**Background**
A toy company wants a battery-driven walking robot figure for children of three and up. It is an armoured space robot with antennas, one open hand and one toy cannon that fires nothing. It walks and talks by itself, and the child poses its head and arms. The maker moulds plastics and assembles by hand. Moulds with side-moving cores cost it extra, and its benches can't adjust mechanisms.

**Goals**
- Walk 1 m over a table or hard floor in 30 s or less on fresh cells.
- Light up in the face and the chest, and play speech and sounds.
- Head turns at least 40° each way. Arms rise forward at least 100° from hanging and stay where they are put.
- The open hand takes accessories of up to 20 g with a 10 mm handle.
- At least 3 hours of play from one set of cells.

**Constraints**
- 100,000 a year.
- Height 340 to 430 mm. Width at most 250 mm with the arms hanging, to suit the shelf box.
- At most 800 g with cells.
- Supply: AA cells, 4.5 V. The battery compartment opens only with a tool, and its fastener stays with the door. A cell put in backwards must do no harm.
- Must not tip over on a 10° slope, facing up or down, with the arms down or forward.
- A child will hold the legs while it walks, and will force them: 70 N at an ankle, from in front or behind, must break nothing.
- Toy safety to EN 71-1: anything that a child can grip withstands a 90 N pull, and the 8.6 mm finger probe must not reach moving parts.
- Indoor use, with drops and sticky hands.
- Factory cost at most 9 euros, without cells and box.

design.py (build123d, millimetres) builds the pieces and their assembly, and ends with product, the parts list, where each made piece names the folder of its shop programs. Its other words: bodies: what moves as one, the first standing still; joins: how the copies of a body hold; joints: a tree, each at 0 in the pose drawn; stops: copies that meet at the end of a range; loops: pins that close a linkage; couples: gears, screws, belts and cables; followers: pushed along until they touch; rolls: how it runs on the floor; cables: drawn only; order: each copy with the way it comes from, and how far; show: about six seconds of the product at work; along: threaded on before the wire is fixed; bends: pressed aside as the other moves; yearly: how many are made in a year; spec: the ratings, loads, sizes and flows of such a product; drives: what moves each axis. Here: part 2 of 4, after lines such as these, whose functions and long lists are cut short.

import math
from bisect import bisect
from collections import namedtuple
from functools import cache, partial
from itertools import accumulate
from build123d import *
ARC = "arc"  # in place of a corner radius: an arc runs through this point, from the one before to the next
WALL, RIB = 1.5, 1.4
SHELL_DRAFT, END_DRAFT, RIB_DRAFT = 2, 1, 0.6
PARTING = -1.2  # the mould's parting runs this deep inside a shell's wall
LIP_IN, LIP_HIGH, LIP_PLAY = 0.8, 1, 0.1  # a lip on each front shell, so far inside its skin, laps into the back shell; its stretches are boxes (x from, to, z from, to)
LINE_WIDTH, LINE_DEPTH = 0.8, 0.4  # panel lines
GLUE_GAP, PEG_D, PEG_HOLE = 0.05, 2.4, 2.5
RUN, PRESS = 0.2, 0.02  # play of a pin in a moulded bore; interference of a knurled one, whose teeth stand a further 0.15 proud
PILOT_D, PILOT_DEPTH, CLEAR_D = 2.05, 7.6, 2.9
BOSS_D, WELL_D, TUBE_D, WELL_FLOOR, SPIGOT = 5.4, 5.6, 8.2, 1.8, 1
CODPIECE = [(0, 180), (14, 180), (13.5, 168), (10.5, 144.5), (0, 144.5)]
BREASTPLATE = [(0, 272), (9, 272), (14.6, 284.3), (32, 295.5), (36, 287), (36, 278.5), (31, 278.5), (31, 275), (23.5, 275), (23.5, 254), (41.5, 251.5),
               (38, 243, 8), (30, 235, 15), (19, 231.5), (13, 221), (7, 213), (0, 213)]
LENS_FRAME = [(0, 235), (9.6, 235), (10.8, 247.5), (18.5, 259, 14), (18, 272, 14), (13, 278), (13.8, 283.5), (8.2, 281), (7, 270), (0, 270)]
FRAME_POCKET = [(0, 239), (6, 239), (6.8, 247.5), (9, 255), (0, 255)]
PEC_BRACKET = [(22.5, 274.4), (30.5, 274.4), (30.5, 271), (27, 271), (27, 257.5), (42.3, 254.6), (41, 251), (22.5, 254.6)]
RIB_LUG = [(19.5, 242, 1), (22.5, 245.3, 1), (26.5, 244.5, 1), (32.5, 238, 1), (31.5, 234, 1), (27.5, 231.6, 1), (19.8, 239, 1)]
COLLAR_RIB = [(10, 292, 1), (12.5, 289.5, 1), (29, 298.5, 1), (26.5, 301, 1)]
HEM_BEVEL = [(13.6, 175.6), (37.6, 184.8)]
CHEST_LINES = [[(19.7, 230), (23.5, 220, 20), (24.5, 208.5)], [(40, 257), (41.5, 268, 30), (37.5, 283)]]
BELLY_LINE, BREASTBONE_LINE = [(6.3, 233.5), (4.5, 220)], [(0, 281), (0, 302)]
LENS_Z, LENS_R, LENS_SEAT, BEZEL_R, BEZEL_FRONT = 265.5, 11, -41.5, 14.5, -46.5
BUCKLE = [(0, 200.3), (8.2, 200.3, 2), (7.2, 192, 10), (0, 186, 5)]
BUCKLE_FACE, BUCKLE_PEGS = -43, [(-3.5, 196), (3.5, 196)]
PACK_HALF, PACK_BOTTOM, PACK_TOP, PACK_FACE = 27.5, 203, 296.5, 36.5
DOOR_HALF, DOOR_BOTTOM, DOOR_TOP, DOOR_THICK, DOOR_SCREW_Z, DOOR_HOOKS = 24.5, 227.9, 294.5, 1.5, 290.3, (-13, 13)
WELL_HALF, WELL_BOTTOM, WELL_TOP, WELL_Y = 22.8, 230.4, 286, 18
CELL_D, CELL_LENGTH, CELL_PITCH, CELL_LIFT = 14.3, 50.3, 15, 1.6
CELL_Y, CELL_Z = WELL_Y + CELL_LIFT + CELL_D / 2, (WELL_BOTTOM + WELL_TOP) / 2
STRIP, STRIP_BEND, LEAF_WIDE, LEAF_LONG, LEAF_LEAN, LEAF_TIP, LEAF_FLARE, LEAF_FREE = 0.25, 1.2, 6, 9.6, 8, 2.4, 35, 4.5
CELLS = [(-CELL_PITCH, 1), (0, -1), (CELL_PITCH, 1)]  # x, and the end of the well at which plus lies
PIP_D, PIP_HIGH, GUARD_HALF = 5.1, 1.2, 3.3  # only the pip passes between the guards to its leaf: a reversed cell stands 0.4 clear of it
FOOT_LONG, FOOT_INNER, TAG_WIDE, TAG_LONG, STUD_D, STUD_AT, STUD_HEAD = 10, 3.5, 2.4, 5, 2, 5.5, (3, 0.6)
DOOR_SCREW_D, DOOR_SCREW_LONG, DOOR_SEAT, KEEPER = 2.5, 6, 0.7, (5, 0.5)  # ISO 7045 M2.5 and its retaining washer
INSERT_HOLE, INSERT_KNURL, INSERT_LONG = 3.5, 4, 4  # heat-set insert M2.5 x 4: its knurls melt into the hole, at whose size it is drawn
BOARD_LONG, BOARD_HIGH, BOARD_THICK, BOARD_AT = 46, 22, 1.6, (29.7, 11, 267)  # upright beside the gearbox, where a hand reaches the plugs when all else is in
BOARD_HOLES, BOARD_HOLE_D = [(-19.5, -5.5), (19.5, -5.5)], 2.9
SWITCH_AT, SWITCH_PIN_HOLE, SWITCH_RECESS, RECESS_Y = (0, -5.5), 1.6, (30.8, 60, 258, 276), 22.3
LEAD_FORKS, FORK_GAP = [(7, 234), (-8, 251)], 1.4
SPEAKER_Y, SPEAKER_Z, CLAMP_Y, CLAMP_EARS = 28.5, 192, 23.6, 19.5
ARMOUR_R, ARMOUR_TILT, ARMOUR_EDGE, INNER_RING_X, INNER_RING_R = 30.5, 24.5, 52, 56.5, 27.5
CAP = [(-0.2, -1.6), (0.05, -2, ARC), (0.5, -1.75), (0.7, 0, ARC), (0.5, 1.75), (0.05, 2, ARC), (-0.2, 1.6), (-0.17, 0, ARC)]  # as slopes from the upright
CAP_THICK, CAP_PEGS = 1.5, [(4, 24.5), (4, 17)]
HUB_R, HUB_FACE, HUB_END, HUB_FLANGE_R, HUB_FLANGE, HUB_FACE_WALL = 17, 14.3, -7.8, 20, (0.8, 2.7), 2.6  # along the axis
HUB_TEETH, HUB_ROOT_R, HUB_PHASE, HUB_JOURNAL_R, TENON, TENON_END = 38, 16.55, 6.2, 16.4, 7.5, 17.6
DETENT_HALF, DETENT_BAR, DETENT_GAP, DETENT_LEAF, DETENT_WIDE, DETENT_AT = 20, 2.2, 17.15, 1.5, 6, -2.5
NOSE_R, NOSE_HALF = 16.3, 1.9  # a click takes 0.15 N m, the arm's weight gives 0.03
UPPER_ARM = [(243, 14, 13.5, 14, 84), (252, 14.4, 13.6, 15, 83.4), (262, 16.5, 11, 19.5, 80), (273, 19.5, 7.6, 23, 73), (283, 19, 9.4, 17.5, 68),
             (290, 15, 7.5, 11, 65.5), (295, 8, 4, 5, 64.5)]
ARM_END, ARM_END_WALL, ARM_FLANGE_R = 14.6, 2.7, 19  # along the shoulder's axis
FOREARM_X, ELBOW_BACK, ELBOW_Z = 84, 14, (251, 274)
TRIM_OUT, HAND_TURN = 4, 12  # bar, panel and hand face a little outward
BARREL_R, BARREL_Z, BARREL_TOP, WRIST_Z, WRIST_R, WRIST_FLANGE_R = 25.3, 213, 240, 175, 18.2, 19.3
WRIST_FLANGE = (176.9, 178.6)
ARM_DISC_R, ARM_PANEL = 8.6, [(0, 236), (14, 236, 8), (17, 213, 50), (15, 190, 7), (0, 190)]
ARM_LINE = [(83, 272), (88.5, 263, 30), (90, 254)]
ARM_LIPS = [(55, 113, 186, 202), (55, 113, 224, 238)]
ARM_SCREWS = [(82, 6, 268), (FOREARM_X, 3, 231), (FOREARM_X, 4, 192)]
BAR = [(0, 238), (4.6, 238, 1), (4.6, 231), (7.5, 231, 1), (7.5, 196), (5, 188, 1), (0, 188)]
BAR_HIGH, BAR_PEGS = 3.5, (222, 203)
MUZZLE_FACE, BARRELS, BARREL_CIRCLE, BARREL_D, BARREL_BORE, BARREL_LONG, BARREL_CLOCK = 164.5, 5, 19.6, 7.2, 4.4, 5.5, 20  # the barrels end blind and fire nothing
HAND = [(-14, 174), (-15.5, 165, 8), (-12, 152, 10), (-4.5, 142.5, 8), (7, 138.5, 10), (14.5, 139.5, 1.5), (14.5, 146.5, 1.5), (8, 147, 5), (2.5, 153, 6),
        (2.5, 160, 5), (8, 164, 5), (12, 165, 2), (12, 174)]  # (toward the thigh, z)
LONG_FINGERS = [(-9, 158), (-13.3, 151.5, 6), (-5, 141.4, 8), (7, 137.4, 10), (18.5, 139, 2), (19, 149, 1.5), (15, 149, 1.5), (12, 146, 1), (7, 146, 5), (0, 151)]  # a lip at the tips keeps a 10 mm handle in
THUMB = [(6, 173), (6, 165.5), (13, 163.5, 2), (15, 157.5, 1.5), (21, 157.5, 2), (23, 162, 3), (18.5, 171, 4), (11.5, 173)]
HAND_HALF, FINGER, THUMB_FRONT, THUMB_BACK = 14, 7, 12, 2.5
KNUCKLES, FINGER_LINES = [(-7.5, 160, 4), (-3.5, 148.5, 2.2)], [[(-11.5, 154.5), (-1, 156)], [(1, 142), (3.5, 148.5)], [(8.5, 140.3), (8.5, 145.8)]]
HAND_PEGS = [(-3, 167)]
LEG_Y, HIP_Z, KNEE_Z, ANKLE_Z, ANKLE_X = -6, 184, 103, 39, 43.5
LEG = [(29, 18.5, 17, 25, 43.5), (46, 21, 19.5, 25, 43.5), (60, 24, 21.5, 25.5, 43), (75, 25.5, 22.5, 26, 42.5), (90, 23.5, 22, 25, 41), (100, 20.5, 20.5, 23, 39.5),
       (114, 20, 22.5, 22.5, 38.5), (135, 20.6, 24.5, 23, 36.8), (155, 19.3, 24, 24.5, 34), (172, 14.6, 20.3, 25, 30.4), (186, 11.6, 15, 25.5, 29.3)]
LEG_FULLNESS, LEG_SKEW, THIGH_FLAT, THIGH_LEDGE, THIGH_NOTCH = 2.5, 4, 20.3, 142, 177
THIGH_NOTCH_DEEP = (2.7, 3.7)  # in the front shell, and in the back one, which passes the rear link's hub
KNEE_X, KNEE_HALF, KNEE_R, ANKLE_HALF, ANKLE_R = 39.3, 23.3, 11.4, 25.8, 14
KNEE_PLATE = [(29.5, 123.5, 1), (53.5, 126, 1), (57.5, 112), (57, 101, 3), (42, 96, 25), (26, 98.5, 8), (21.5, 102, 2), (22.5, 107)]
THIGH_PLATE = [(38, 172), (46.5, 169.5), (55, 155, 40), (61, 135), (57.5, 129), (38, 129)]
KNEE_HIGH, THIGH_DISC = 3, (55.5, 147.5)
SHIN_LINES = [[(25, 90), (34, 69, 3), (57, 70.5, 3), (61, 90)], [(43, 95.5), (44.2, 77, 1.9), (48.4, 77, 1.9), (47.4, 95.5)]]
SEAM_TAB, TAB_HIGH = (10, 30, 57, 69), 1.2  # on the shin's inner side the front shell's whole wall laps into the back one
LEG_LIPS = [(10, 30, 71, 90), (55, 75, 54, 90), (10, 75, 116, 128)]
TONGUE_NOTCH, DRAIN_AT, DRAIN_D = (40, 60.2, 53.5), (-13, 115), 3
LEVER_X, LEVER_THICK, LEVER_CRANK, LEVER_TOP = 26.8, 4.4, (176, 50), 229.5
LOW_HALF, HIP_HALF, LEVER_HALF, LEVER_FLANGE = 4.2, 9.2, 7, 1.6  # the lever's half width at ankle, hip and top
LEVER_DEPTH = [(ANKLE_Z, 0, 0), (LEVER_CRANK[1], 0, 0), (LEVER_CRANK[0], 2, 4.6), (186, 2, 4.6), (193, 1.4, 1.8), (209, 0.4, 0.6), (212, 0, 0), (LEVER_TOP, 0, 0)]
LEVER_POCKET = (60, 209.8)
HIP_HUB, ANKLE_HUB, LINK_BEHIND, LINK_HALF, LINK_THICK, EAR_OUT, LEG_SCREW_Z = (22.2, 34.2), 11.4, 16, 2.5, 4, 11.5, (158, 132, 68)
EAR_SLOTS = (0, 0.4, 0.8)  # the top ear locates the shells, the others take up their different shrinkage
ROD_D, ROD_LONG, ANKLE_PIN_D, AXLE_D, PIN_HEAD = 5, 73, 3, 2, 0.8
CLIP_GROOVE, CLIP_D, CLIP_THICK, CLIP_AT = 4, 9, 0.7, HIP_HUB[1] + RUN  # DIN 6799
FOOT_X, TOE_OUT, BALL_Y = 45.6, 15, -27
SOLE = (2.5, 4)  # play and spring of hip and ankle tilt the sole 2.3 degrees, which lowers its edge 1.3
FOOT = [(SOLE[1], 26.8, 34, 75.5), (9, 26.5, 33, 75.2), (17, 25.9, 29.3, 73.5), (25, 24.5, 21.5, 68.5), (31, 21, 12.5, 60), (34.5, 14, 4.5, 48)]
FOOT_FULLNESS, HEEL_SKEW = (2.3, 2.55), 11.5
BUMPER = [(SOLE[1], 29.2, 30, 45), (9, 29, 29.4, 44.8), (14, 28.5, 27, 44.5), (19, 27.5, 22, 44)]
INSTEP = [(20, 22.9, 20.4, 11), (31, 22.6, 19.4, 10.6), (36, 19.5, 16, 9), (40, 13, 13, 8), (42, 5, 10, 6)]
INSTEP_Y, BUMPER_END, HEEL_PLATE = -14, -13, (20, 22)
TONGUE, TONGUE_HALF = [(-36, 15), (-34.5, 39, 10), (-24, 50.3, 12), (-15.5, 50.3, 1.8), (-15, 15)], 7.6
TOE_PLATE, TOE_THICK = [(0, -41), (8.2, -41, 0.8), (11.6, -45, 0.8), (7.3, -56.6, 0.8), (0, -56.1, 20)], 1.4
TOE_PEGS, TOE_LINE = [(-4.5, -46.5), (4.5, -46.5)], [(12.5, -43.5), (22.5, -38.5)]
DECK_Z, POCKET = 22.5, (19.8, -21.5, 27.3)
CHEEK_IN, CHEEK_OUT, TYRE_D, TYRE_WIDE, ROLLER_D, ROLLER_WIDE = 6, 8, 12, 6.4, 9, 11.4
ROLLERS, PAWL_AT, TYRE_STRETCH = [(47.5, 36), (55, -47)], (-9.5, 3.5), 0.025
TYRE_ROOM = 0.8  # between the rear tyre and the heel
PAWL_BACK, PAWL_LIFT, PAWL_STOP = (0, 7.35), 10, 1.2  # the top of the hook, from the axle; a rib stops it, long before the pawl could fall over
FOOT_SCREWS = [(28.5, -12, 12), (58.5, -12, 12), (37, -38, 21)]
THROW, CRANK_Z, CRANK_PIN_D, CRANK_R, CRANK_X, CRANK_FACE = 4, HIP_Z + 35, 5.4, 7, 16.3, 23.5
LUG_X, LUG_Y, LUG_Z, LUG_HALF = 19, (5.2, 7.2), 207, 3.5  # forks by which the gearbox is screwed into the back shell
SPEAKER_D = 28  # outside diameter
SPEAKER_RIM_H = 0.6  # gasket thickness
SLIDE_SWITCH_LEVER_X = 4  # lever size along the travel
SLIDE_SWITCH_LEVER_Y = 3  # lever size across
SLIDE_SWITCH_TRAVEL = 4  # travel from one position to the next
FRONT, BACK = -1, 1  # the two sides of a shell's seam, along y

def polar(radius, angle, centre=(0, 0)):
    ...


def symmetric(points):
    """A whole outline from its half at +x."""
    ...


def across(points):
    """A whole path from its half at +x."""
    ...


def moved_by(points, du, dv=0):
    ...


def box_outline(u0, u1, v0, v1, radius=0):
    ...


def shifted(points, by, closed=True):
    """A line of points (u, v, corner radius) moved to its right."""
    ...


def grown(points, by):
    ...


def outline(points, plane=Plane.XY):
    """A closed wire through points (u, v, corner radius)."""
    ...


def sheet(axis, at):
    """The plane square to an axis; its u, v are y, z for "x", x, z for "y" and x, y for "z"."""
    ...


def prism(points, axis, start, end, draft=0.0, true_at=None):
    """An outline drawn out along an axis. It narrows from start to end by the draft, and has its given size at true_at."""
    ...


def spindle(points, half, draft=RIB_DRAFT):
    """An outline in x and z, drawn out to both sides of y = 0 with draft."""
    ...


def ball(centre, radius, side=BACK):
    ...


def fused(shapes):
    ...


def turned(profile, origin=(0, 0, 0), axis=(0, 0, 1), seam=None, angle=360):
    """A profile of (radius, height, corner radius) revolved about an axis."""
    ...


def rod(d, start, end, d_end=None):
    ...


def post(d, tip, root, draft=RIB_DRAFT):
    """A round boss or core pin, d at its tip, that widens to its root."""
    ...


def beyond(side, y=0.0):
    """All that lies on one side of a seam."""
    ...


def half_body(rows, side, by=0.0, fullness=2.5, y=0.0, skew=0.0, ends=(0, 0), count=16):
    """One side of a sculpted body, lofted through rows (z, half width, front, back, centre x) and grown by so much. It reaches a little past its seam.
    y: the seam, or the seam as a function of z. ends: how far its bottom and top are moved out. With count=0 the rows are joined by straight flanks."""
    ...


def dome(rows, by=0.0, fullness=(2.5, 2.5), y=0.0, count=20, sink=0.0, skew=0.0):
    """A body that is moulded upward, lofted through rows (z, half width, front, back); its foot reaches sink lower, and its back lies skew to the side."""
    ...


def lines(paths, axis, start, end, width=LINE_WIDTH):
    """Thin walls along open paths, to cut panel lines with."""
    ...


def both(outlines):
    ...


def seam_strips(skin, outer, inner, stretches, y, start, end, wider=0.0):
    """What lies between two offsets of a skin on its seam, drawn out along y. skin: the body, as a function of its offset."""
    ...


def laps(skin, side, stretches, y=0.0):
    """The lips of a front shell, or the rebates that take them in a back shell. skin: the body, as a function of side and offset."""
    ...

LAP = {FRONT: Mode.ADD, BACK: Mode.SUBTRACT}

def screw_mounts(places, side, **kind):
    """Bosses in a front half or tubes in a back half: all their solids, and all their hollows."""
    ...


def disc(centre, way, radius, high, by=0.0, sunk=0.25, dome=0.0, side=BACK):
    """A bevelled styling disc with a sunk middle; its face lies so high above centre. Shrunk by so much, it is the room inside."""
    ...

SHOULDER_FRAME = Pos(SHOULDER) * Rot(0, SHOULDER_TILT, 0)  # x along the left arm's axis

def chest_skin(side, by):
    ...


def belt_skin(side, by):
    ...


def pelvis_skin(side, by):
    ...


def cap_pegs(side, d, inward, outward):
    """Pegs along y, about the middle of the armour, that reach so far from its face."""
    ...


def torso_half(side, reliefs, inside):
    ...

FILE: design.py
@cache
def make_torso_front():
    def raised(high, outlines, draft=END_DRAFT, at=-38, start=-12):
        return chest_skin(FRONT, high) & Compound([prism(points, "y", start, -48, draft, at) for points in outlines])

    frame = raised(2.4, [symmetric(LENS_FRAME)], 12, -45, -37) - prism(symmetric(FRAME_POCKET), "y", -37, -48, -20, -43)
    reliefs = [raised(0.9, [symmetric(BREASTPLATE)]), frame, raised(1.9, both([PEC_BRACKET])), raised(3, both([RIB_LUG]), 6, start=-27), raised(1.8, both([COLLAR_RIB]), at=-28),
               pelvis_skin(FRONT, 1.3) & prism(symmetric(CODPIECE), "y", -14, -42, 4, -28)]
    axis = dict(origin=(0, 0, LENS_Z), axis=(0, 1, 0))
    with BuildPart() as torso:
        add(torso_half(FRONT, reliefs, []))
        add(turned([(0, LENS_SEAT), (BEZEL_R + 0.3, LENS_SEAT), (BEZEL_R, BEZEL_FRONT + 0.4), (BEZEL_R - 0.8, BEZEL_FRONT), (0, BEZEL_FRONT)], **axis))
        add(turned([(0, -36), (BEZEL_R - 0.9, -36), (BEZEL_R - 1, LENS_SEAT), (LENS_R, LENS_SEAT), (LENS_R, LENS_SEAT - 2), (BEZEL_R - 1.3, BEZEL_FRONT - 0.2),
                    (BEZEL_R - 1.3, -50), (0, -50)], **axis), mode=Mode.SUBTRACT)
        grooves = lines([*both(CHEST_LINES), across(BELLY_LINE), BREASTBONE_LINE], "y", -20, -50)
        add(Compound(grooves) - chest_skin(FRONT, -LINE_DEPTH), mode=Mode.SUBTRACT)
        add(Compound(lines(both([HEM_BEVEL]), "y", -20, -50, 4.6)) - belt_skin(FRONT, -0.55), mode=Mode.SUBTRACT)
        add([rod(PEG_HOLE, (x, BUCKLE_FACE + 4, z), (x, BUCKLE_FACE - 1, z)) for x, z in BUCKLE_PEGS], mode=Mode.SUBTRACT)
    return torso.part


DOOR = box_outline(-DOOR_HALF, DOOR_HALF, DOOR_BOTTOM, DOOR_TOP, 3)
DOOR_Y = PACK_FACE - DOOR_THICK
BATTERY_WELL = box_outline(-WELL_HALF, WELL_HALF, WELL_BOTTOM, WELL_TOP, 1.5)
BOARD_PLACE = Plane(BOARD_AT, x_dir=(0, 0, -1), z_dir=(0, 1, 0)).location
SWITCH_PLACE = BOARD_PLACE * Pos(*SWITCH_AT, BOARD_THICK)
BOARD_SCREWS = [tuple((BOARD_PLACE * Pos(x, y, BOARD_THICK)).position) for x, y in BOARD_HOLES]
CLAMP_SCREWS = [(x, CLAMP_Y, SPEAKER_Z) for x in (-CLAMP_EARS, CLAMP_EARS)]
WALKER_SCREWS = [(x, LUG_Y[1], LUG_Z) for x in (-LUG_X, LUG_X)]


def contact_place(x, end):
    """A battery contact at the bottom (-1) or top (1) end of the well; its leaf's crest touches the cell."""
    return Plane((x, WELL_Y, CELL_Z + end * (CELL_LENGTH / 2 - leaf_crest())), x_dir=(0, 0, end), z_dir=(0, 1, 0)).location


def contact_studs(staked=True):
    """The studs that hold the contacts: with their heads, or as moulded, before these are heat staked."""
    r, (head_d, head_high) = (STUD_D - 0.1) / 2, STUD_HEAD
    top = STRIP + head_high * (1 if staked else (head_d / 2 / r) ** 2)
    head = [(r, STRIP), (head_d / 2, STRIP), (head_d / 2, top)] if staked else [(r, top)]
    return [contact_place(x, end) * turned([(0, 0), (r, 0), *head, (0, top)], (-STUD_AT, 0, 0)) for x in (-CELL_PITCH, 0, CELL_PITCH) for end in (-1, 1)]


def cell_guards():
    """Two ribs beside the leaf at each plus end, on which a flat minus end would stand."""
    spans = [(x + way * GUARD_HALF, x + way * (GUARD_HALF + RIB), CELL_Z + end * (CELL_LENGTH / 2 - PIP_HIGH + 0.05), CELL_Z + end * (WELL_TOP - CELL_Z + 0.8)) for x, end in CELLS for way in (1, -1)]
    return [prism(box_outline(*sorted(span[:2]), *sorted(span[2:])), "y", WELL_Y - 0.3, CELL_Y + 3, RIB_DRAFT / 2, WELL_Y) for span in spans]


def lead_forks():
    """Pairs of posts behind the gearbox; the leads of speaker and battery are pushed in between them, away from the cranks."""
    return [prism(box_outline(*sorted((x + way * FORK_GAP / 2, x + way * (FORK_GAP / 2 + RIB))), z - 1.2, z + 1.2), "y", WELL_Y - 1, WELL_Y - WALL - 4.5, RIB_DRAFT, WELL_Y - WALL)
            for x, z in LEAD_FORKS for way in (1, -1)]


def hook_windows():
    return [prism(box_outline(x - 4.3, x + 4.3, DOOR_BOTTOM - 4, WELL_BOTTOM + 1), "y", DOOR_Y - 3.2, DOOR_Y + 0.1, 3, DOOR_Y) for x in DOOR_HOOKS]


@cache
def make_torso_back():
    inward, seat = (0, -1, 0), SPEAKER_D / 2
    bosses, pilots = screw_mounts(BOARD_SCREWS + CLAMP_SCREWS, FRONT, way=inward, reach=18)
    pillars, cores = screw_mounts(WALKER_SCREWS, FRONT, way=inward, tall=True)
    inside = [prism(grown(BATTERY_WELL, WALL), "y", PACK_FACE, WELL_Y - WALL, END_DRAFT, WELL_Y),
              prism(grown(DOOR, WALL + 0.4), "y", DOOR_Y - WALL, PACK_FACE),
              post(2 * INSERT_KNURL, (0, DOOR_Y - INSERT_LONG - 1 - WALL, DOOR_SCREW_Z), (0, PACK_FACE, DOOR_SCREW_Z)),
              turned([(seat - 2.2, 8), (seat - 2, 0), (seat + 0.15, 0), (seat + 0.15, -1), (seat + 1.4, -1), (seat + 1.6, 8)], (0, SPEAKER_Y, SPEAKER_Z), (0, 1, 0)),
              *bosses, *pillars, *lead_forks()]
    with BuildPart() as torso:
        add(torso_half(BACK, [], inside))
        add(prism(BATTERY_WELL, "y", PACK_FACE + 1, WELL_Y, END_DRAFT, WELL_Y), mode=Mode.SUBTRACT)
        add(prism(grown(DOOR, 0.3), "y", DOOR_Y, PACK_FACE + 1), mode=Mode.SUBTRACT)
        add([*hook_windows(), *pilots, *cores], mode=Mode.SUBTRACT)
        add(rod(INSERT_HOLE, (0, DOOR_Y - INSERT_LONG - 1, DOOR_SCREW_Z), (0, PACK_FACE, DOOR_SCREW_Z)), mode=Mode.SUBTRACT)
        # saddles and guards for the cells, and studs for the contacts
        beds = [rod(CELL_D + 0.04, (x, CELL_Y, WELL_BOTTOM), (x, CELL_Y, WELL_TOP)) for x in (-CELL_PITCH, 0, CELL_PITCH)]
        for z in (CELL_Z - 10, CELL_Z + 10):
            add(prism(box_outline(-WELL_HALF - 0.6, WELL_HALF + 0.6, z - RIB / 2, z + RIB / 2), "y", WELL_Y - 0.3, WELL_Y + 4, END_DRAFT).cut(*beds))
        add([*cell_guards(), *contact_studs()])
        tag_slot = prism(box_outline(-FOOT_LONG - 0.6, -FOOT_LONG + 1.6, -TAG_WIDE / 2 - 0.1, TAG_WIDE / 2 + 0.1), "z", -3, 1)
        add([contact_place(end * CELL_PITCH, end) * tag_slot for end in (-1, 1)], mode=Mode.SUBTRACT)
        with BuildSketch(sheet("y", RECESS_Y + 1)):
            with Locations((SWITCH_PLACE.position.X, SWITCH_PLACE.position.Z)):
                RectangleRounded(SLIDE_SWITCH_LEVER_Y + 1, SLIDE_SWITCH_LEVER_X + SLIDE_SWITCH_TRAVEL + 1, 0.5)
        extrude(amount=WALL + 2, mode=Mode.SUBTRACT)
        with BuildSketch(sheet("y", PACK_FACE + 1)):
            for step, long in ((-8, 14), (-4, 20), (0, 22), (4, 20), (7.6, 14)):  # speaker grille
                with Locations((0, SPEAKER_Z + step)):
                    SlotOverall(long, 2)
        extrude(amount=PACK_FACE + 1 - SPEAKER_Y, mode=Mode.SUBTRACT)
    return torso.part


def cap_arc(radius, base, top):
    """Points of a ball's arc, from its pole down to a rim of that radius."""
    r = (radius ** 2 + (top - base) ** 2) / (2 * (top - base))
    return [(0, top), (*polar(r, 90 - math.degrees(math.asin(radius / r)) / 2, (0, top - r)), ARC), (radius, base)]


@cache
def make_chest_lens():
    """A dome on a flange; z = 0 is the seat."""
    r = LENS_R - 0.15
    with BuildPart() as lens:
        add(turned([*cap_arc(r, 2, 5.6), (r, 0), (BEZEL_R - 1.2, 0), (BEZEL_R - 1.2, -1.4), (r - 1.5, -1.4), *cap_arc(r - 1.6, 1, 3.9)[::-1]]))
    return lens.part


@cache
def make_buckle():
    face = BUCKLE_FACE - GLUE_GAP
    with BuildPart() as buckle:
        add(prism(symmetric(BUCKLE), "y", face, face - 1.2, 3))
        add(prism(grown(symmetric(BUCKLE), -0.06), "y", face - 1.2, face - 2.2, 40))
        add([rod(PEG_D, (x, face - 1, z), (x, face + 2.6, z)) for x, z in BUCKLE_PEGS])
    return buckle.part


@cache
def make_shoulder_cap_a():
    """The front of the left cap, about the middle of the armour; turned half round it is the back of the right one. The caps part on the torso's seam, so that it opens."""
    cone = Solid.make_loft([outline([(u * z, v * z, *kind) for u, v, *kind in CAP], sheet("z", z)) for z in (5, 34)], ruled=True)
    outside = ball((0, 0, 0), ARMOUR_R + GLUE_GAP + CAP_THICK)
    with BuildPart() as cap:
        add(outside & cone)
        add([ball((0, 0, 0), ARMOUR_R + GLUE_GAP), beyond(BACK, -GLUE_GAP / 2)], mode=Mode.SUBTRACT)
        add([peg & ball((0, 0, 0), ARMOUR_R + CAP_THICK / 2) for peg in cap_pegs(FRONT, PEG_D, 3, 4)])
    return cap.part


@cache
def make_shoulder_cap_b():
    with BuildPart() as cap:
        add(make_shoulder_cap_a())
        mirror(about=Plane.YZ, mode=Mode.REPLACE)
    return cap.part


@cache
def make_battery_door():
    seat, axis = DOOR_THICK + DOOR_SEAT, dict(origin=(0, DOOR_Y, DOOR_SCREW_Z), axis=(0, 1, 0))
    with BuildPart() as door:
        add(prism(DOOR, "y", DOOR_Y, PACK_FACE))
        add([prism(box_outline(x - 4, x + 4, DOOR_BOTTOM - 2.6, WELL_BOTTOM - 0.9, 0.5), "y", DOOR_Y - 1.4, DOOR_Y) for x in DOOR_HOOKS])
        add([prism(box_outline(-20, 20, z - 0.6, z + 0.6), "y", CELL_Y + CELL_D / 2 + 0.25, DOOR_Y) for z in (CELL_Z - 10, CELL_Z + 10)])  # keep the cells down
        add([prism(box_outline(x - 0.6, x + 0.6, WELL_BOTTOM + 4, WELL_TOP - 4), "y", DOOR_Y, DOOR_Y - 3, END_DRAFT) for x in (-CELL_PITCH / 2, CELL_PITCH / 2)])  # stiffeners
        add(turned([(0, 0.5), (4.05, 0.5), (3.95, seat + 1.4), (0, seat + 1.4)], **axis))  # guard round the screw's head
        add(turned([(0, -1), (KEEPER[0] / 2 + 0.1, -1), (KEEPER[0] / 2 + 0.1, KEEPER[1]), (CLEAR_D / 2, KEEPER[1]), (CLEAR_D / 2, seat), (2.7, seat), (2.75, seat + 3), (0, seat + 3)], **axis), mode=Mode.SUBTRACT)
    return door.part


@cache
def make_speaker_clamp():
    """z = 0 lies on the bosses; its ring presses on the back of the speaker's rim."""
    reach = SPEAKER_Y - SPEAKER_RIM_H - 0.5 - CLAMP_Y
    with BuildPart() as clamp:
        with BuildSketch():
            Circle(SPEAKER_D / 2)
            SlotCenterToCenter(2 * CLAMP_EARS, 7)
            Circle(SPEAKER_D / 2 - 3, mode=Mode.SUBTRACT)
            with Locations((-CLAMP_EARS, 0), (CLAMP_EARS, 0)):
                Circle(CLEAR_D / 2, mode=Mode.SUBTRACT)
        extrude(amount=-WALL)
        add(turned([(SPEAKER_D / 2 - 1.8, 0), (SPEAKER_D / 2 - 0.2, 0), (SPEAKER_D / 2 - 0.3, reach), (SPEAKER_D / 2 - 1.7, reach)]))
    return clamp.part


def leaf_path():
    """The middle of a contact's strip, from the corner of its foot: up the leaf and out to its lead-in."""
    corner, bend = (0, STRIP / 2), STRIP_BEND + STRIP / 2
    crest = polar(LEAF_LONG, 90 + LEAF_LEAN, corner)
    return [(*corner, bend), (*crest, bend), polar(LEAF_TIP, 90 + LEAF_LEAN - LEAF_FLARE, crest)]


def leaf_crest():
    """The x at which the leaf touches the cell."""
    bend = STRIP_BEND + STRIP / 2
    centre = polar(bend / math.cos(math.radians(LEAF_FLARE / 2)), LEAF_LEAN - LEAF_FLARE / 2, leaf_path()[1])
    return centre[0] - bend - STRIP / 2


def contact(leaves, tag):
    def strip(path, y0, y1):
        return prism(shifted(path, STRIP / 2, False) + shifted(path, -STRIP / 2, False)[::-1], "y", y0, y1)

    with BuildPart() as part:
        add(prism(box_outline(-FOOT_LONG + 2, -FOOT_INNER, leaves[0] - LEAF_WIDE / 2, leaves[-1] + LEAF_WIDE / 2), "z", 0, STRIP))
        add([strip([(-FOOT_INNER - 1, STRIP / 2), *leaf_path()], y - LEAF_WIDE / 2, y + LEAF_WIDE / 2) for y in leaves])
        if tag:
            add(strip([(-FOOT_LONG + 3.2, STRIP / 2), (-FOOT_LONG, STRIP / 2, STRIP_BEND + STRIP / 2), (-FOOT_LONG, -TAG_LONG)], -TAG_WIDE / 2, TAG_WIDE / 2))
        with Locations(*[(-STUD_AT, y) for y in leaves]):
            Cylinder(STUD_D / 2, 2, mode=Mode.SUBTRACT)
    return part.part


@cache
def make_battery_terminal():
    return contact([0], True)


@cache
def make_battery_bridge():
    return contact([-CELL_PITCH / 2, CELL_PITCH / 2], False)


# ---------------------------------------------------------------- shoulders and arms
FOREARM, TRIM_X = (FOREARM_X, ELBOW_BACK, 0), FOREARM_X + TRIM_OUT


def diamond(wide, high):
    return [(wide, 0), (0, high), (-wide, 0), (0, -high)]


@cache
def make_shoulder_hub():
    """Along x. It turns in the armour; its teeth click under the detent ring, and its square tenon carries the arm."""
    (low, high), seam = HUB_FLANGE, (0, 0, 1)
    with BuildPart() as hub:
        add(turned([(0, HUB_END), (HUB_JOURNAL_R - 0.4, HUB_END), (HUB_JOURNAL_R, HUB_END + 0.4), (HUB_JOURNAL_R, low), (HUB_R, low), (HUB_FLANGE_R, low + 0.2),
                    (HUB_FLANGE_R, high - 0.2), (HUB_R, high), (HUB_R, HUB_FACE - 1.2), (HUB_R - 1.5, HUB_FACE + 0.3), (0, HUB_FACE + 0.3)], axis=(1, 0, 0), seam=seam))
        add(spindle(box_outline(-20, HUB_FACE, -30, 30), 30), mode=Mode.INTERSECT)
        zigzag = [polar(HUB_R if k % 2 else HUB_ROOT_R, HUB_PHASE + 180 * k / HUB_TEETH) for k in range(2 * HUB_TEETH)]
        add(prism(zigzag, "x", DETENT_AT - DETENT_WIDE / 2 - 0.1, low + 0.4))
        add(prism(diamond(TENON, TENON), "x", HUB_FACE - 1, TENON_END + 0.5))
        add(prism(diamond(TENON + 2.5, TENON), "x", TENON_END - 1, TENON_END + 3) & spindle(box_outline(TENON_END, TENON_END + 1.8, -10, 10), 12))
        add(hub_bore(), mode=Mode.SUBTRACT)
    return hub.part


def hub_bore(by=0.0):
    floor = HUB_FACE - HUB_FACE_WALL + by
    return turned([(0, -30), (HUB_R - 1.8 + by, -30), (HUB_R - 2.3 + by, floor), (3.4 + by, floor), (3.3 + by, TENON_END + by), (0, TENON_END + by)], axis=(1, 0, 0), seam=(0, 0, 1))

@cache
def make_detent_ring():
    """A frame whose two thin sides are leaf springs: their noses click over a shoulder hub's teeth, or rub on the neck."""
    with BuildPart() as ring:
        with BuildSketch():
            RectangleRounded(2 * DETENT_HALF, 2 * (DETENT_GAP + DETENT_LEAF), 3.5)
            RectangleRounded(2 * (DETENT_HALF - DETENT_BAR), 2 * DETENT_GAP, 2, mode=Mode.SUBTRACT)
        extrude(amount=DETENT_WIDE / 2, both=True)
        ridge = prism(across([(0.1, NOSE_R), (NOSE_HALF, DETENT_GAP), (NOSE_HALF, DETENT_GAP + 0.5)]), "z", -DETENT_WIDE / 2, DETENT_WIDE / 2)
        lead_in = [(NOSE_R, DETENT_WIDE / 2 - 1), (DETENT_GAP, DETENT_WIDE / 2), (DETENT_GAP + 1, DETENT_WIDE / 2)]
        with PolarLocations(0, 2):
            add(ridge & prism(lead_in + [(y, -z) for y, z in lead_in[::-1]], "x", -3, 3))
    return ring.part


def elbow_line(z):
    """The upper arm runs back to the elbow, which is a fixed bend."""
    t = min(max((ELBOW_Z[1] + 4 - z) / (ELBOW_Z[1] - ELBOW_Z[0] + 8), 0), 1)
    return ELBOW_BACK * t * t * (3 - 2 * t)


def arm_side(side, inset=0.0):
    """All that lies on one side of the arm's cranked seam."""
    seam = [(ELBOW_BACK + inset, 100), (ELBOW_BACK + inset, ELBOW_Z[0]), (inset, ELBOW_Z[1]), (inset, 360)]
    return prism([*seam, (100 * side, 360), (100 * side, 100)], "x", 0, 160)


def barrel(side, by):
    r, bottom = BARREL_R + by, WRIST_FLANGE[1] + 0.2 if by < 0 else WRIST_Z + 3
    collar = [(17.6 + by, BARREL_TOP + 1 + by), (16.6 + by, BARREL_TOP + 9 + by), (0, BARREL_TOP + 16 + by)]
    return turned([(0, bottom), (r - 4.8, bottom), (r - 4.7, WRIST_Z + 9), (r, BARREL_Z, ARC), (r - 4.6, BARREL_TOP + 0.7 * by), *collar], FOREARM, seam=(0, -side, 0))


def upper_arm_skin(side, by):
    return half_body(tuple(UPPER_ARM), side, by, 2.1, elbow_line, count=14)


@cache
def arm_body(side, by):
    """Shoulder flange, upper arm and forearm."""
    end, r = ARM_END + (ARM_END_WALL - WALL - by if by else 0), ARM_FLANGE_R + 2.5 * by
    limit = SHOULDER_FRAME * prism(box_outline(end, 90, -90, 60), "y", -20 * side, 40 * side, RIB_DRAFT, 0)
    flange = SHOULDER_FRAME * turned([(0, ARM_END - 2), (r, ARM_END - 2), (r, ARM_END + 2.2 - by / 3), (9, ARM_END + 7.5 + 1.2 * by), (0, ARM_END + 9 + by)], axis=(1, 0, 0), seam=(0, -side, 0))
    return ((upper_arm_skin(side, by) + flange) & limit) + barrel(side, by)


@cache
def arm_core(side):
    return arm_body(side, PARTING) + arm_side(-side, 0.5 * side)


@cache
def arm_laps(side):
    return laps(barrel, side, ARM_LIPS, ELBOW_BACK)


def arm_notches():
    """Openings on the seam: the square for the hub's tenon, and the wrist with its groove."""
    low, high = WRIST_FLANGE
    wrist = [(0, WRIST_Z - 2), (WRIST_R + 0.1, WRIST_Z - 2), (WRIST_R + 0.1, low - 0.2), (WRIST_FLANGE_R + 0.15, low - 0.1), (WRIST_FLANGE_R + 0.15, high + 0.1),
             (WRIST_R - 1, high + 0.25), (WRIST_R - 1, high + 3), (0, high + 3)]
    return [SHOULDER_FRAME * prism(diamond(TENON + 0.05, TENON + 0.05), "x", ARM_END - 2, TENON_END + 1), turned(wrist, FOREARM, seam=(1, 0, 0))]


@cache
def arm_half(side):
    bosses, holes = screw_mounts(ARM_SCREWS, side)
    high = WRIST_FLANGE[1]
    cuff = [(0, WRIST_Z - 0.8), (19.6, WRIST_Z), (20.9, WRIST_Z + 1.4), (20.9, WRIST_Z + 4.6), (19.8, WRIST_Z + 5.4), (0, WRIST_Z + 5.4)]
    band = [(19, WRIST_Z + 8), (21.5, WRIST_Z + 9.4), (22.2, WRIST_Z + 12.4), (19, WRIST_Z + 14)]
    with BuildPart() as half:
        add(arm_body(side, 0))
        add([turned(profile, FOREARM, seam=(0, -side, 0)) for profile in (cuff, band)])
        add([disc((FOREARM_X + way * 21, ELBOW_BACK, BARREL_Z), (way, 0, 0), ARM_DISC_R, 6.4, side=side) for way in (1, -1)])
        if side == BACK:
            add(disc((FOREARM_X, ELBOW_BACK + 21, BARREL_Z - 3), (0, 1, 0), ARM_DISC_R, 6.2, sunk=0.9))
        add(arm_body(side, -WALL), mode=Mode.SUBTRACT)
        add(turned([(0, high - 1), (19.4, high - 1), (19.4, high + 1.9), (0, high + 1.1)], FOREARM, seam=(0, -side, 0)))  # wall over the wrist's groove
        add(arm_side(side), mode=Mode.INTERSECT)
        add(fused(list(bosses)) & arm_core(side))
        add([*holes, *arm_notches()], mode=Mode.SUBTRACT)
        add(arm_laps(side), mode=LAP[side])
        if side == BACK:  # key for the hand or the muzzle
            add(Pos(FOREARM) * wrist_key(-0.1, WRIST_FLANGE[0] - 0.5, high + 0.5))
        groove = lines([ARM_LINE], "y", -20 if side == FRONT else 2, 12 if side == FRONT else 35)[0]
        add((groove - upper_arm_skin(side, -LINE_DEPTH)) & arm_side(side, 3 * side), mode=Mode.SUBTRACT)
    return half.part


@cache
def make_left_arm_back():
    return arm_half(BACK)


@cache
def make_left_arm_front():
    with BuildPart() as arm:
        add(arm_half(FRONT))
        add([rod(PEG_HOLE, (TRIM_X, -4, z), (TRIM_X, -15, z)) for z in BAR_PEGS], mode=Mode.SUBTRACT)
    return arm.part


@cache
def make_right_arm_back():
    with BuildPart() as arm:
        add(arm_half(BACK))
        mirror(about=Plane.YZ, mode=Mode.REPLACE)
    return arm.part


@cache
def make_right_arm_front():
    panel = moved_by(symmetric(ARM_PANEL), FOREARM_X + TRIM_OUT / 2)
    with BuildPart() as arm:
        add(arm_half(FRONT))
        add(disc((TRIM_X, ELBOW_BACK - 20.5, BARREL_Z + 1), (0, -1, 0), ARM_DISC_R, 6.6, sunk=1) - barrel(FRONT, -0.8))
        add(prism(grown(panel, LINE_WIDTH), "y", 8, -20).cut(prism(panel, "y", 9, -21), barrel(FRONT, -LINE_DEPTH)), mode=Mode.SUBTRACT)
        mirror(about=Plane.YZ, mode=Mode.REPLACE)
    return arm.part


@cache
def make_forearm_bar():
    with BuildPart() as bar:
        add(barrel(FRONT, BAR_HIGH) & prism(moved_by(symmetric(BAR), TRIM_X), "y", -2, -18, 4, -9))
        add(barrel(FRONT, BAR_HIGH + 0.8) & prism(box_outline(TRIM_X - 4, TRIM_X + 4, 194, 210, 1), "y", -4, -18, 4, -12))
        add(barrel(FRONT, GLUE_GAP), mode=Mode.SUBTRACT)
        add([rod(PEG_D, (TRIM_X, -8, z), (TRIM_X, -12, z)) for z in BAR_PEGS])
    return bar.part


def wrist_key(by, low, high):
    """A wedge at the back of the wrist's groove, which keeps the hand or the muzzle from turning."""
    return prism(grown([(-1, WRIST_R + 0.1), (1, WRIST_R + 0.1), (2, WRIST_FLANGE_R + 0.8), (-2, WRIST_FLANGE_R + 0.8)], by), "z", low, high)


def key_notch(turn=0):
    return Rot(0, 0, turn) * wrist_key(0, WRIST_FLANGE[0] - 0.2, WRIST_FLANGE[1] + 1)


@cache
def make_muzzle():
    """About the forearm's axis."""
    (low, high), r = WRIST_FLANGE, WRIST_R
    with BuildPart() as muzzle:
        add(turned([(0, MUZZLE_FACE + 0.6), (r - 2.4, MUZZLE_FACE + 0.6), (r - 2.1, MUZZLE_FACE), (r - 1, MUZZLE_FACE), (r - 0.8, MUZZLE_FACE + 1.6), (r - 0.2, MUZZLE_FACE + 2.2), (r, low),
                    (WRIST_FLANGE_R, low), (WRIST_FLANGE_R, high), (r - WALL, high), (r - WALL - 0.3, MUZZLE_FACE + 2.4), (0, MUZZLE_FACE + 2.4)]))
        tip = -BARREL_LONG
        with Locations((0, 0, MUZZLE_FACE)), PolarLocations(BARREL_CIRCLE / 2, BARRELS, BARREL_CLOCK):
            add(turned([(BARREL_BORE / 2 - 0.15, 1), (BARREL_BORE / 2, tip), (BARREL_D / 2 - 0.5, tip), (BARREL_D / 2 - 0.1, tip + 0.5), (BARREL_D / 2, 1)]))
        add(key_notch(), mode=Mode.SUBTRACT)
        add(prism(box_outline(WRIST_FLANGE_R - 0.6, 25, -8, 8), "z", low - 0.1, high + 1), mode=Mode.SUBTRACT)  # a flat for the gate's scar
    return muzzle.part


@cache
def hand_body(side, by):
    """The right hand, about the forearm's axis: +x is toward the thigh."""
    def layer(points, depth):
        return prism(grown(points, by), "y", -side * (1 - 0.2 * by), side * (depth + by), 2, 0)

    wrist = rod(2 * (WRIST_R + by), (0, 0, WRIST_Z - 3), (0, 0, WRIST_Z + 6)) & prism(box_outline(-20, 20, WRIST_Z - 1.6 - by, WRIST_FLANGE[1] - 2 * by), "y", -side, side * 20, RIB_DRAFT, 0)
    palm = layer(HAND, HAND_HALF) - (prism(box_outline(-25, 25, -25, 25), "z", WRIST_Z - 7, WRIST_Z + 1) - rod(2 * (WRIST_R - 0.3 + by), (0, 0, WRIST_Z + 2), (0, 0, WRIST_Z - 8), 2 * (WRIST_R + 7 + by)))
    layers = [palm, layer(LONG_FINGERS, FINGER), wrist]
    if side == FRONT or not by:
        layers.append(layer(THUMB, THUMB_FRONT if side == FRONT else THUMB_BACK))
    if by:
        layers.append(prism(box_outline(-11, 9, WRIST_Z - 5, WRIST_Z + 2), "y", -side, side * 9, 2, 0))
    return fused(layers)


def hand_half(side):
    low, high = WRIST_FLANGE
    with BuildPart() as half:
        add(hand_body(side, 0))
        add(turned([(WRIST_R - 1.2, low - 0.05), (WRIST_FLANGE_R, low + 0.05), (WRIST_FLANGE_R, high - 0.1), (WRIST_R - 1.2, high + 0.05)], seam=(0, -side, 0)))
        add([disc((x, side * (HAND_HALF - 1), z), (0, side, 0), r, 2.2, sunk=0.4) for x, z, r in KNUCKLES])
        add(hand_body(side, -WALL), mode=Mode.SUBTRACT)
        add(beyond(side), mode=Mode.INTERSECT)
        add(lines(FINGER_LINES, "y", side * (HAND_HALF - LINE_DEPTH), side * (HAND_HALF + 1)), mode=Mode.SUBTRACT)
        for x, z in HAND_PEGS:
            add(post(5, (x, 0, z), (x, side * (HAND_HALF - 1), z)))
            if side == FRONT:
                add(rod(PEG_HOLE, (x, 1, z), (x, -11, z), PEG_HOLE - 0.2), mode=Mode.SUBTRACT)
            else:
                add(rod(PEG_D, (x, 1, z), (x, -2.5, z), PEG_D - 0.1))
        add(key_notch(HAND_TURN), mode=Mode.SUBTRACT)
    return half.part


@cache
def make_hand_front():
    return hand_half(FRONT)


@cache
def make_hand_back():
    return hand_half(BACK)


# ---------------------------------------------------------------- legs and feet
def lever_x(z):
    """The lever and the rear link are cranked outward from the hip to the ankle."""
    return LEVER_X + (ANKLE_X - LEVER_X) * min(max((LEVER_CRANK[0] - z) / (LEVER_CRANK[0] - LEVER_CRANK[1]), 0), 1)


LEG_SCREWS = [(lever_x(z) + EAR_OUT, LEG_Y, z) for z in LEG_SCREW_Z]
LINK_Y = LEG_Y + LINK_BEHIND
FOOT_FRAME = Pos(FOOT_X, LEG_Y, 0) * Rot(0, 0, TOE_OUT)


def leg_skin(side, by):
    return half_body(tuple(LEG), side, by, LEG_FULLNESS, LEG_Y, LEG_SKEW * (side == FRONT), (-min(by, 0),) * 2, 20)


LEG_DISCS = [(x, z, half, r, way) for x, z, half, r in ((KNEE_X, KNEE_Z, KNEE_HALF, KNEE_R), (ANKLE_X, ANKLE_Z, ANKLE_HALF, ANKLE_R)) for way in (1, -1)]


def leg_discs(side, by):
    return [disc((x + way * 14, LEG_Y, z), (way, 0, 0), r, half - 14, by, dome=0.9, side=side) for x, z, half, r, way in LEG_DISCS]


def disc_nicks():
    """A line across the front of each disc's rim."""
    nicks = [lines([[(x + way * (half - 0.3 * r), z + r / 4), (x + way * (half + 1), z + r / 4)]], "y", LEG_Y - 0.58 * r, LEG_Y - r - 1)[0] for x, z, half, r, way in LEG_DISCS]
    return [nick - rest for nick, rest in zip(nicks, leg_discs(FRONT, -LINE_DEPTH))]


@cache
def leg_body(side, by):
    """The leg with its knee and ankle discs and the plate on the thigh; the thigh is flat where it passes the pelvis."""
    discs = leg_discs(side, by)
    plate = Solid.make_loft([outline(grown(THIGH_PLATE, by - inset), sheet("y", LEG_Y + side * depth)) for depth, inset in ((-0.5, 0), (9 + by / 3, 0.3), (12.5 + by, 2.6))], ruled=True)
    deep = THIGH_NOTCH_DEEP[side == BACK]
    notch = [] if by else [(THIGH_FLAT, THIGH_NOTCH), (THIGH_FLAT + deep, THIGH_NOTCH)]
    flat = [(5, THIGH_LEDGE - 6.5), (THIGH_FLAT, THIGH_LEDGE), *notch, (THIGH_FLAT + deep * bool(notch), 195), (5, 195)]
    if side == FRONT:
        discs.append(leg_skin(FRONT, KNEE_HIGH + by) & prism(grown(KNEE_PLATE, by), "y", LEG_Y - 2, -36, 3, -22))
    return fused([leg_skin(side, by), *discs, plate]) - prism(grown(flat, -by), "y", LEG_Y - 3 * side, LEG_Y + 30 * side, -RIB_DRAFT, LEG_Y)


@cache
def leg_core(side):
    return leg_body(side, PARTING) + beyond(-side, LEG_Y + 0.5 * side)


@cache
def leg_laps(side):
    """Lips or rebates, and the tab on the shin or its notch."""
    skin = partial(leg_skin, side)
    tab = seam_strips(skin, -0.05, 0.05 - WALL, [SEAM_TAB], LEG_Y, -0.3, TAB_HIGH) if side == FRONT else seam_strips(skin, 1, -WALL - 0.2, [SEAM_TAB], LEG_Y, -0.3, TAB_HIGH + 2 * LIP_PLAY, 3 * LIP_PLAY)
    return laps(leg_skin, side, LEG_LIPS, LEG_Y) + tab


def ankle_opening(side):
    """Carries the leg's hollow on down between the ankle discs."""
    return Solid.extrude(leg_skin(side, -WALL).faces().sort_by(Axis.Z)[0], (0, 0, -4))


def leg_half(side):
    bosses, holes = screw_mounts(LEG_SCREWS, side, reach=32, **{"shoulder" if side == FRONT else "nose": True})
    with BuildPart() as half:
        add(leg_body(side, 0))
        add(disc((THIGH_DISC[0], LEG_Y, THIGH_DISC[1]), (0.96, 0, 0.28), 6, 2.8, side=side))
        add(leg_body(side, -WALL), mode=Mode.SUBTRACT)
        add(ankle_opening(side), mode=Mode.SUBTRACT)
        add(beyond(side, LEG_Y), mode=Mode.INTERSECT)
        add(fused(list(bosses)) & leg_core(side))
        add(list(holes), mode=Mode.SUBTRACT)
        add(leg_laps(side), mode=LAP[side])
    return half.part


def drain_pin():
    return rod(DRAIN_D, (0, *DRAIN_AT), (24, *DRAIN_AT))


@cache
def make_left_leg_front():
    with BuildPart() as leg:
        add(leg_half(FRONT))
        add(Compound(lines(SHIN_LINES, "y", LEG_Y - 4, -35)) - leg_skin(FRONT, -LINE_DEPTH), mode=Mode.SUBTRACT)
        add(prism(box_outline(*TONGUE_NOTCH[:2], 20, TONGUE_NOTCH[2], 1.5), "y", LEG_Y - 9, -35, -RIB_DRAFT, -20), mode=Mode.SUBTRACT)
        add([drain_pin(), *disc_nicks()], mode=Mode.SUBTRACT)
    return leg.part


@cache
def make_left_leg_back():
    return leg_half(BACK)


def opposite(piece):
    with BuildPart() as other:
        add(piece)
        mirror(about=Plane.YZ, mode=Mode.REPLACE)
    return other.part


@cache
def make_right_leg_front():
    return opposite(make_left_leg_front())


@cache
def make_right_leg_back():
    return opposite(make_left_leg_back())


def lever_section(z):
    """The x of the lever's inner and outer face: it deepens toward the hip."""
    low, high = next(pair for pair in zip(LEVER_DEPTH, LEVER_DEPTH[1:]) if z <= pair[1][0])
    inward, outward = (a + (b - a) * (z - low[0]) / (high[0] - low[0]) for a, b in zip(low[1:], high[1:]))
    return lever_x(z) - LEVER_THICK / 2 - inward, lever_x(z) + LEVER_THICK / 2 + outward


def lever_side(heights, inset=0.0):
    return [(lever_section(z)[0] + inset, z) for z in heights] + [(lever_section(z)[1] - inset, z) for z in heights[::-1]]


def eyes(hip_d, ankle_d):
    """The hubs at hip and ankle, thickest on the lever's line."""
    hubs = [(hip_d, HIP_Z, HIP_HUB[0], LEVER_X, HIP_HUB[1]), (ankle_d, ANKLE_Z, ANKLE_X - ANKLE_HUB / 2, ANKLE_X, ANKLE_X + ANKLE_HUB / 2)]
    return [turned([(0, start), (d / 2 - 0.1, start), (d / 2, middle), (d / 2 - 0.1, end), (0, end)], (0, 0, z), (1, 0, 0), (0, 0, 1)) for d, z, start, middle, end in hubs]


def eye_bores():
    return [rod(d + RUN, (15, 0, z), (70, 0, z)) for d, z in ((ROD_D, HIP_Z), (ANKLE_PIN_D, ANKLE_Z))]


def crank_slot():
    half = (CRANK_PIN_D + RUN) / 2
    with BuildPart() as slot:
        with BuildSketch(sheet("x", 15)):
            with Locations((0, CRANK_Z)):
                SlotCenterToCenter(2 * THROW + 1, 2 * half, rotation=90)
        extrude(amount=55)
    return slot.part


@cache
def make_leg_lever():
    """About y = 0, so that it serves both legs. The crank pin runs in its slot; the leg shells are screwed through its ears."""
    with BuildPart() as lever:
        add(spindle(lever_side([z for z, _, _ in LEVER_DEPTH]), HIP_HALF + 0.5))
        add(prism(across([(LOW_HALF, ANKLE_Z - 1), (HIP_HALF, HIP_Z), (LEVER_HALF, LEVER_TOP), (LEVER_HALF, LEVER_TOP + 1)]), "x", 15, 60), mode=Mode.INTERSECT)
        pocket = lever_side([LEVER_POCKET[0], *(z for z, _, _ in LEVER_DEPTH[2:5]), LEVER_POCKET[1]], LEVER_FLANGE)
        add([prism(pocket, "y", side * 11, side * SPIGOT, RIB_DRAFT, side * 5) for side in (FRONT, BACK)], mode=Mode.SUBTRACT)
        add(eyes(ROD_D + 4.6, ANKLE_PIN_D + 4.6))
        with BuildSketch(sheet("y", 0)):
            for (x, _, z), slotted in zip(LEG_SCREWS, EAR_SLOTS):
                with Locations((x, z)):
                    Circle(WELL_D / 2 + 2)
                    Rectangle(EAR_OUT - 1, WELL_D + 4, align=(Align.MAX, Align.CENTER))
                    if slotted:
                        SlotCenterToCenter(slotted, WELL_D, rotation=90, mode=Mode.SUBTRACT)
                    else:
                        Circle(WELL_D / 2, mode=Mode.SUBTRACT)
        extrude(amount=SPIGOT, both=True)
        add([*eye_bores(), crank_slot()], mode=Mode.SUBTRACT)
    return lever.part


@cache
def make_rear_link():
    """Parallel to the lever and as long: it keeps the sole level."""
    line = [(lever_x(z), z) for z in (HIP_Z, *LEVER_CRANK, ANKLE_Z)]
    with BuildPart() as link:
        add(prism(shifted(line, LINK_THICK / 2, False) + shifted(line, -LINK_THICK / 2, False)[::-1], "y", -LINK_HALF, LINK_HALF))
        add(eyes(ROD_D + 3.6, ANKLE_PIN_D + 3.6))
        add([post(d + RUN, (x, 0, z), (x + way * 8, 0, z)) for d, x, z in ((ROD_D, LEVER_X, HIP_Z), (ANKLE_PIN_D, ANKLE_X, ANKLE_Z)) for way in (1, -1)], mode=Mode.SUBTRACT)
    return link.part


def rod_profile():
    r, end = ROD_D / 2, ROD_LONG / 2
    return [(0, -end), (r - 0.3, -end), (r, 0.3 - end), (r, end - 0.3), (r - 0.3, end), (0, end)]


def rod_grooves():
    return [sorted((side * CLIP_AT, side * (CLIP_AT + CLIP_THICK + 0.05))) for side in (-1, 1)]


@cache
def make_hip_rod():
    """Along z, from its middle, with a groove for an E-clip at each end."""
    with BuildPart() as hip_rod:
        add(turned(rod_profile()))
        add([turned(box_outline(CLIP_GROOVE / 2, ROD_D, *groove)) for groove in rod_grooves()], mode=Mode.SUBTRACT)
    return hip_rod.part


def sole_pin_profile(d):
    r, head = d / 2, d / 2 + PIN_HEAD
    return [(0, -CHEEK_OUT), (r - 0.3, -CHEEK_OUT), (r, 0.3 - CHEEK_OUT), (r, CHEEK_OUT), (head, CHEEK_OUT), (head, CHEEK_OUT + PIN_HEAD), (0, CHEEK_OUT + PIN_HEAD)]


def sole_pin(d):
    """Along z, from between the sole's cheeks. A knurl under its head bites into the outer cheek."""
    with BuildPart() as pin:
        add(turned(sole_pin_profile(d)))
    return pin.part


@cache
def make_ankle_pin():
    return sole_pin(ANKLE_PIN_D)


@cache
def make_roller_pin():
    return sole_pin(AXLE_D)


@cache
def foot_skin(by):
    return dome(FOOT, by, FOOT_FULLNESS, BALL_Y, sink=-min(by, 0), skew=HEEL_SKEW)


def bumper_limit(by):
    return prism([(-80, -5), (BUMPER_END + 3 + by, -5), (BUMPER_END - 8 + by, BUMPER[-1][0] + by - 0.3), (-80, BUMPER[-1][0] + by - 0.3)], "x", -40, 40)


@cache
def foot_body(by):
    """Toe dome, side bumpers, instep armour and tongue, less the pocket in which the leg and its ankle discs swing."""
    bumper = dome(BUMPER, by, (2.8, 3), BALL_Y, sink=-min(by, 0)) & bumper_limit(by)
    instep = dome(INSTEP, by, (3, 3), INSTEP_Y)
    crown = [outline(grown(TONGUE, by - drop), sheet("x", x)) for x, drop in ((-9, 2.4), (-6.2, 0.4), (-3, 0), (3, 0), (6.2, 0.4), (9, 2.4))]
    tongue = Solid.make_loft(crown, ruled=True) & prism(box_outline(-TONGUE_HALF - by, TONGUE_HALF + by, -40, -10), "z", 24 if by >= 0 else 18, 55, END_DRAFT, 42)
    half, front, back = POCKET
    pocket = prism(grown(moved_by(across([(half, front, 13), (half, back, 18)]), ANKLE_X, LEG_Y), -by), "z", DECK_Z + by, 60, -END_DRAFT)
    clear = ANKLE_R + 1.6
    saddle = prism(grown([(LEG_Y - clear, ANKLE_Z - clear, 15), (LEG_Y + clear, ANKLE_Z - clear, 15), (LEG_Y + clear + 2, 60), (LEG_Y - clear - 2, 60)], -by), "x", 0, 90)
    inner_rim = prism(grown([(LEG_Y - 18, DECK_Z, 5), (LEG_Y + 18, DECK_Z, 5), (LEG_Y + 20, 60), (LEG_Y - 20, 60)], -by), "x", 0, ANKLE_X - 10)  # it would run out to a knife edge
    if not by:
        tongue += prism(box_outline(-TONGUE_HALF, TONGUE_HALF, -25, TONGUE[-1][0] - 0.05), "z", DECK_Z - 1, 26, END_DRAFT, 42) & Solid.make_loft(crown, ruled=True)
    return (FOOT_FRAME * fused([foot_skin(by), bumper, instep])).cut(pocket, saddle, inner_rim) + FOOT_FRAME * tongue


@cache
def foot_core():
    return foot_body(PARTING) + Solid.make_box(300, 300, 50, Plane((-100, -150, SOLE[1] + 0.5 - 50)))


def pawl_stop(x, y):
    """A rib across the foot over a roller. The pawl's back meets its edge, so the pawl drops back however the toy has lain."""
    pivot = Vector(y + PAWL_AT[0], TYRE_D / 2 + PAWL_AT[1])
    edge = pivot + (Vector(PAWL_BACK) - Vector(PAWL_AT)).rotate(Axis.Z, PAWL_LIFT)
    return prism(box_outline(x - CHEEK_IN + 0.5, x + CHEEK_IN - 0.5, edge.X - PAWL_STOP, edge.X), "z", 40, edge.Y, RIB_DRAFT, edge.Y)


def heel_relief():
    """A wheel arch inside the heel's thick wall, open below, in which the rear tyre runs free."""
    (x, y), axle, r = ROLLERS[0], TYRE_D / 2, TYRE_D / 2 + TYRE_ROOM
    profile = [(y, 0), (y + r + 0.1, 0), (y + r, axle), (*polar(r, 45, (y, axle)), ARC), (y, axle + r)]
    return prism(profile, "x", x - CHEEK_OUT, x + CHEEK_OUT) & prism(box_outline(x - CHEEK_IN, x + CHEEK_IN, y - r, y + 2 * r), "z", -1, 2 * r, END_DRAFT, SOLE[1])


@cache
def make_left_foot():
    bosses, pilots = screw_mounts(FOOT_SCREWS, FRONT, way=(0, 0, -1), reach=20)
    heel = foot_skin(1.3) & prism([(HEEL_PLATE[0] - 1, 0), (60, 0), (60, HEEL_PLATE[1]), (HEEL_PLATE[0] + 2, HEEL_PLATE[1], 2)], "x", -40, 40)
    with BuildPart() as foot:
        add(foot_body(0))
        add(FOOT_FRAME * heel)
        add(foot_body(-WALL), mode=Mode.SUBTRACT)
        add(fused([*bosses, *(pawl_stop(*at) for at in ROLLERS)]) & foot_core())
        add([*pilots, heel_relief()], mode=Mode.SUBTRACT)
        add(prism(box_outline(ANKLE_X - CHEEK_OUT - 0.6, ANKLE_X + CHEEK_OUT + 0.6, LEG_Y - 6.6, LEG_Y + 22.8, 0.5), "z", DECK_Z - 3, DECK_Z + 1), mode=Mode.SUBTRACT)  # the sole's cheeks come through
        add(FOOT_FRAME * (Compound(lines(both([TOE_LINE]), "z", 19.5, 40)) - foot_skin(-LINE_DEPTH)), mode=Mode.SUBTRACT)
        add([FOOT_FRAME * rod(PEG_HOLE, (x, y, 18), (x, y, 35)) for x, y in TOE_PEGS], mode=Mode.SUBTRACT)
    return foot.part


@cache
def make_right_foot():
    return opposite(make_left_foot())


@cache
def make_toe_plate():
    """About the ankle, before the foot is toed out."""
    with BuildPart() as plate:
        add(foot_skin(TOE_THICK) & prism(symmetric(TOE_PLATE), "z", 18, 38, END_DRAFT, 24))
        add(foot_skin(GLUE_GAP), mode=Mode.SUBTRACT)
        add([rod(PEG_D, (x, y, 22), (x, y, 30)) & foot_skin(TOE_THICK / 2) for x, y in TOE_PEGS])
    return plate.part


def sole_bores():
    """(diameter, x, y, z) of the knurled pins: two at the ankle, and an axle and a pawl's pivot for each roller."""
    ankle = [(ANKLE_PIN_D, ANKLE_X, y, ANKLE_Z) for y in (LEG_Y, LINK_Y)]
    return ankle + [(AXLE_D, x, y + dy, TYRE_D / 2 + dz) for x, y in ROLLERS for dy, dz in ((0, 0), PAWL_AT)]


def sole_core_pins():
    return [rod(d - PRESS, (x - CHEEK_OUT - 1, y, z), (x + CHEEK_OUT + 1, y, z)) for d, x, y, z in sole_bores()]
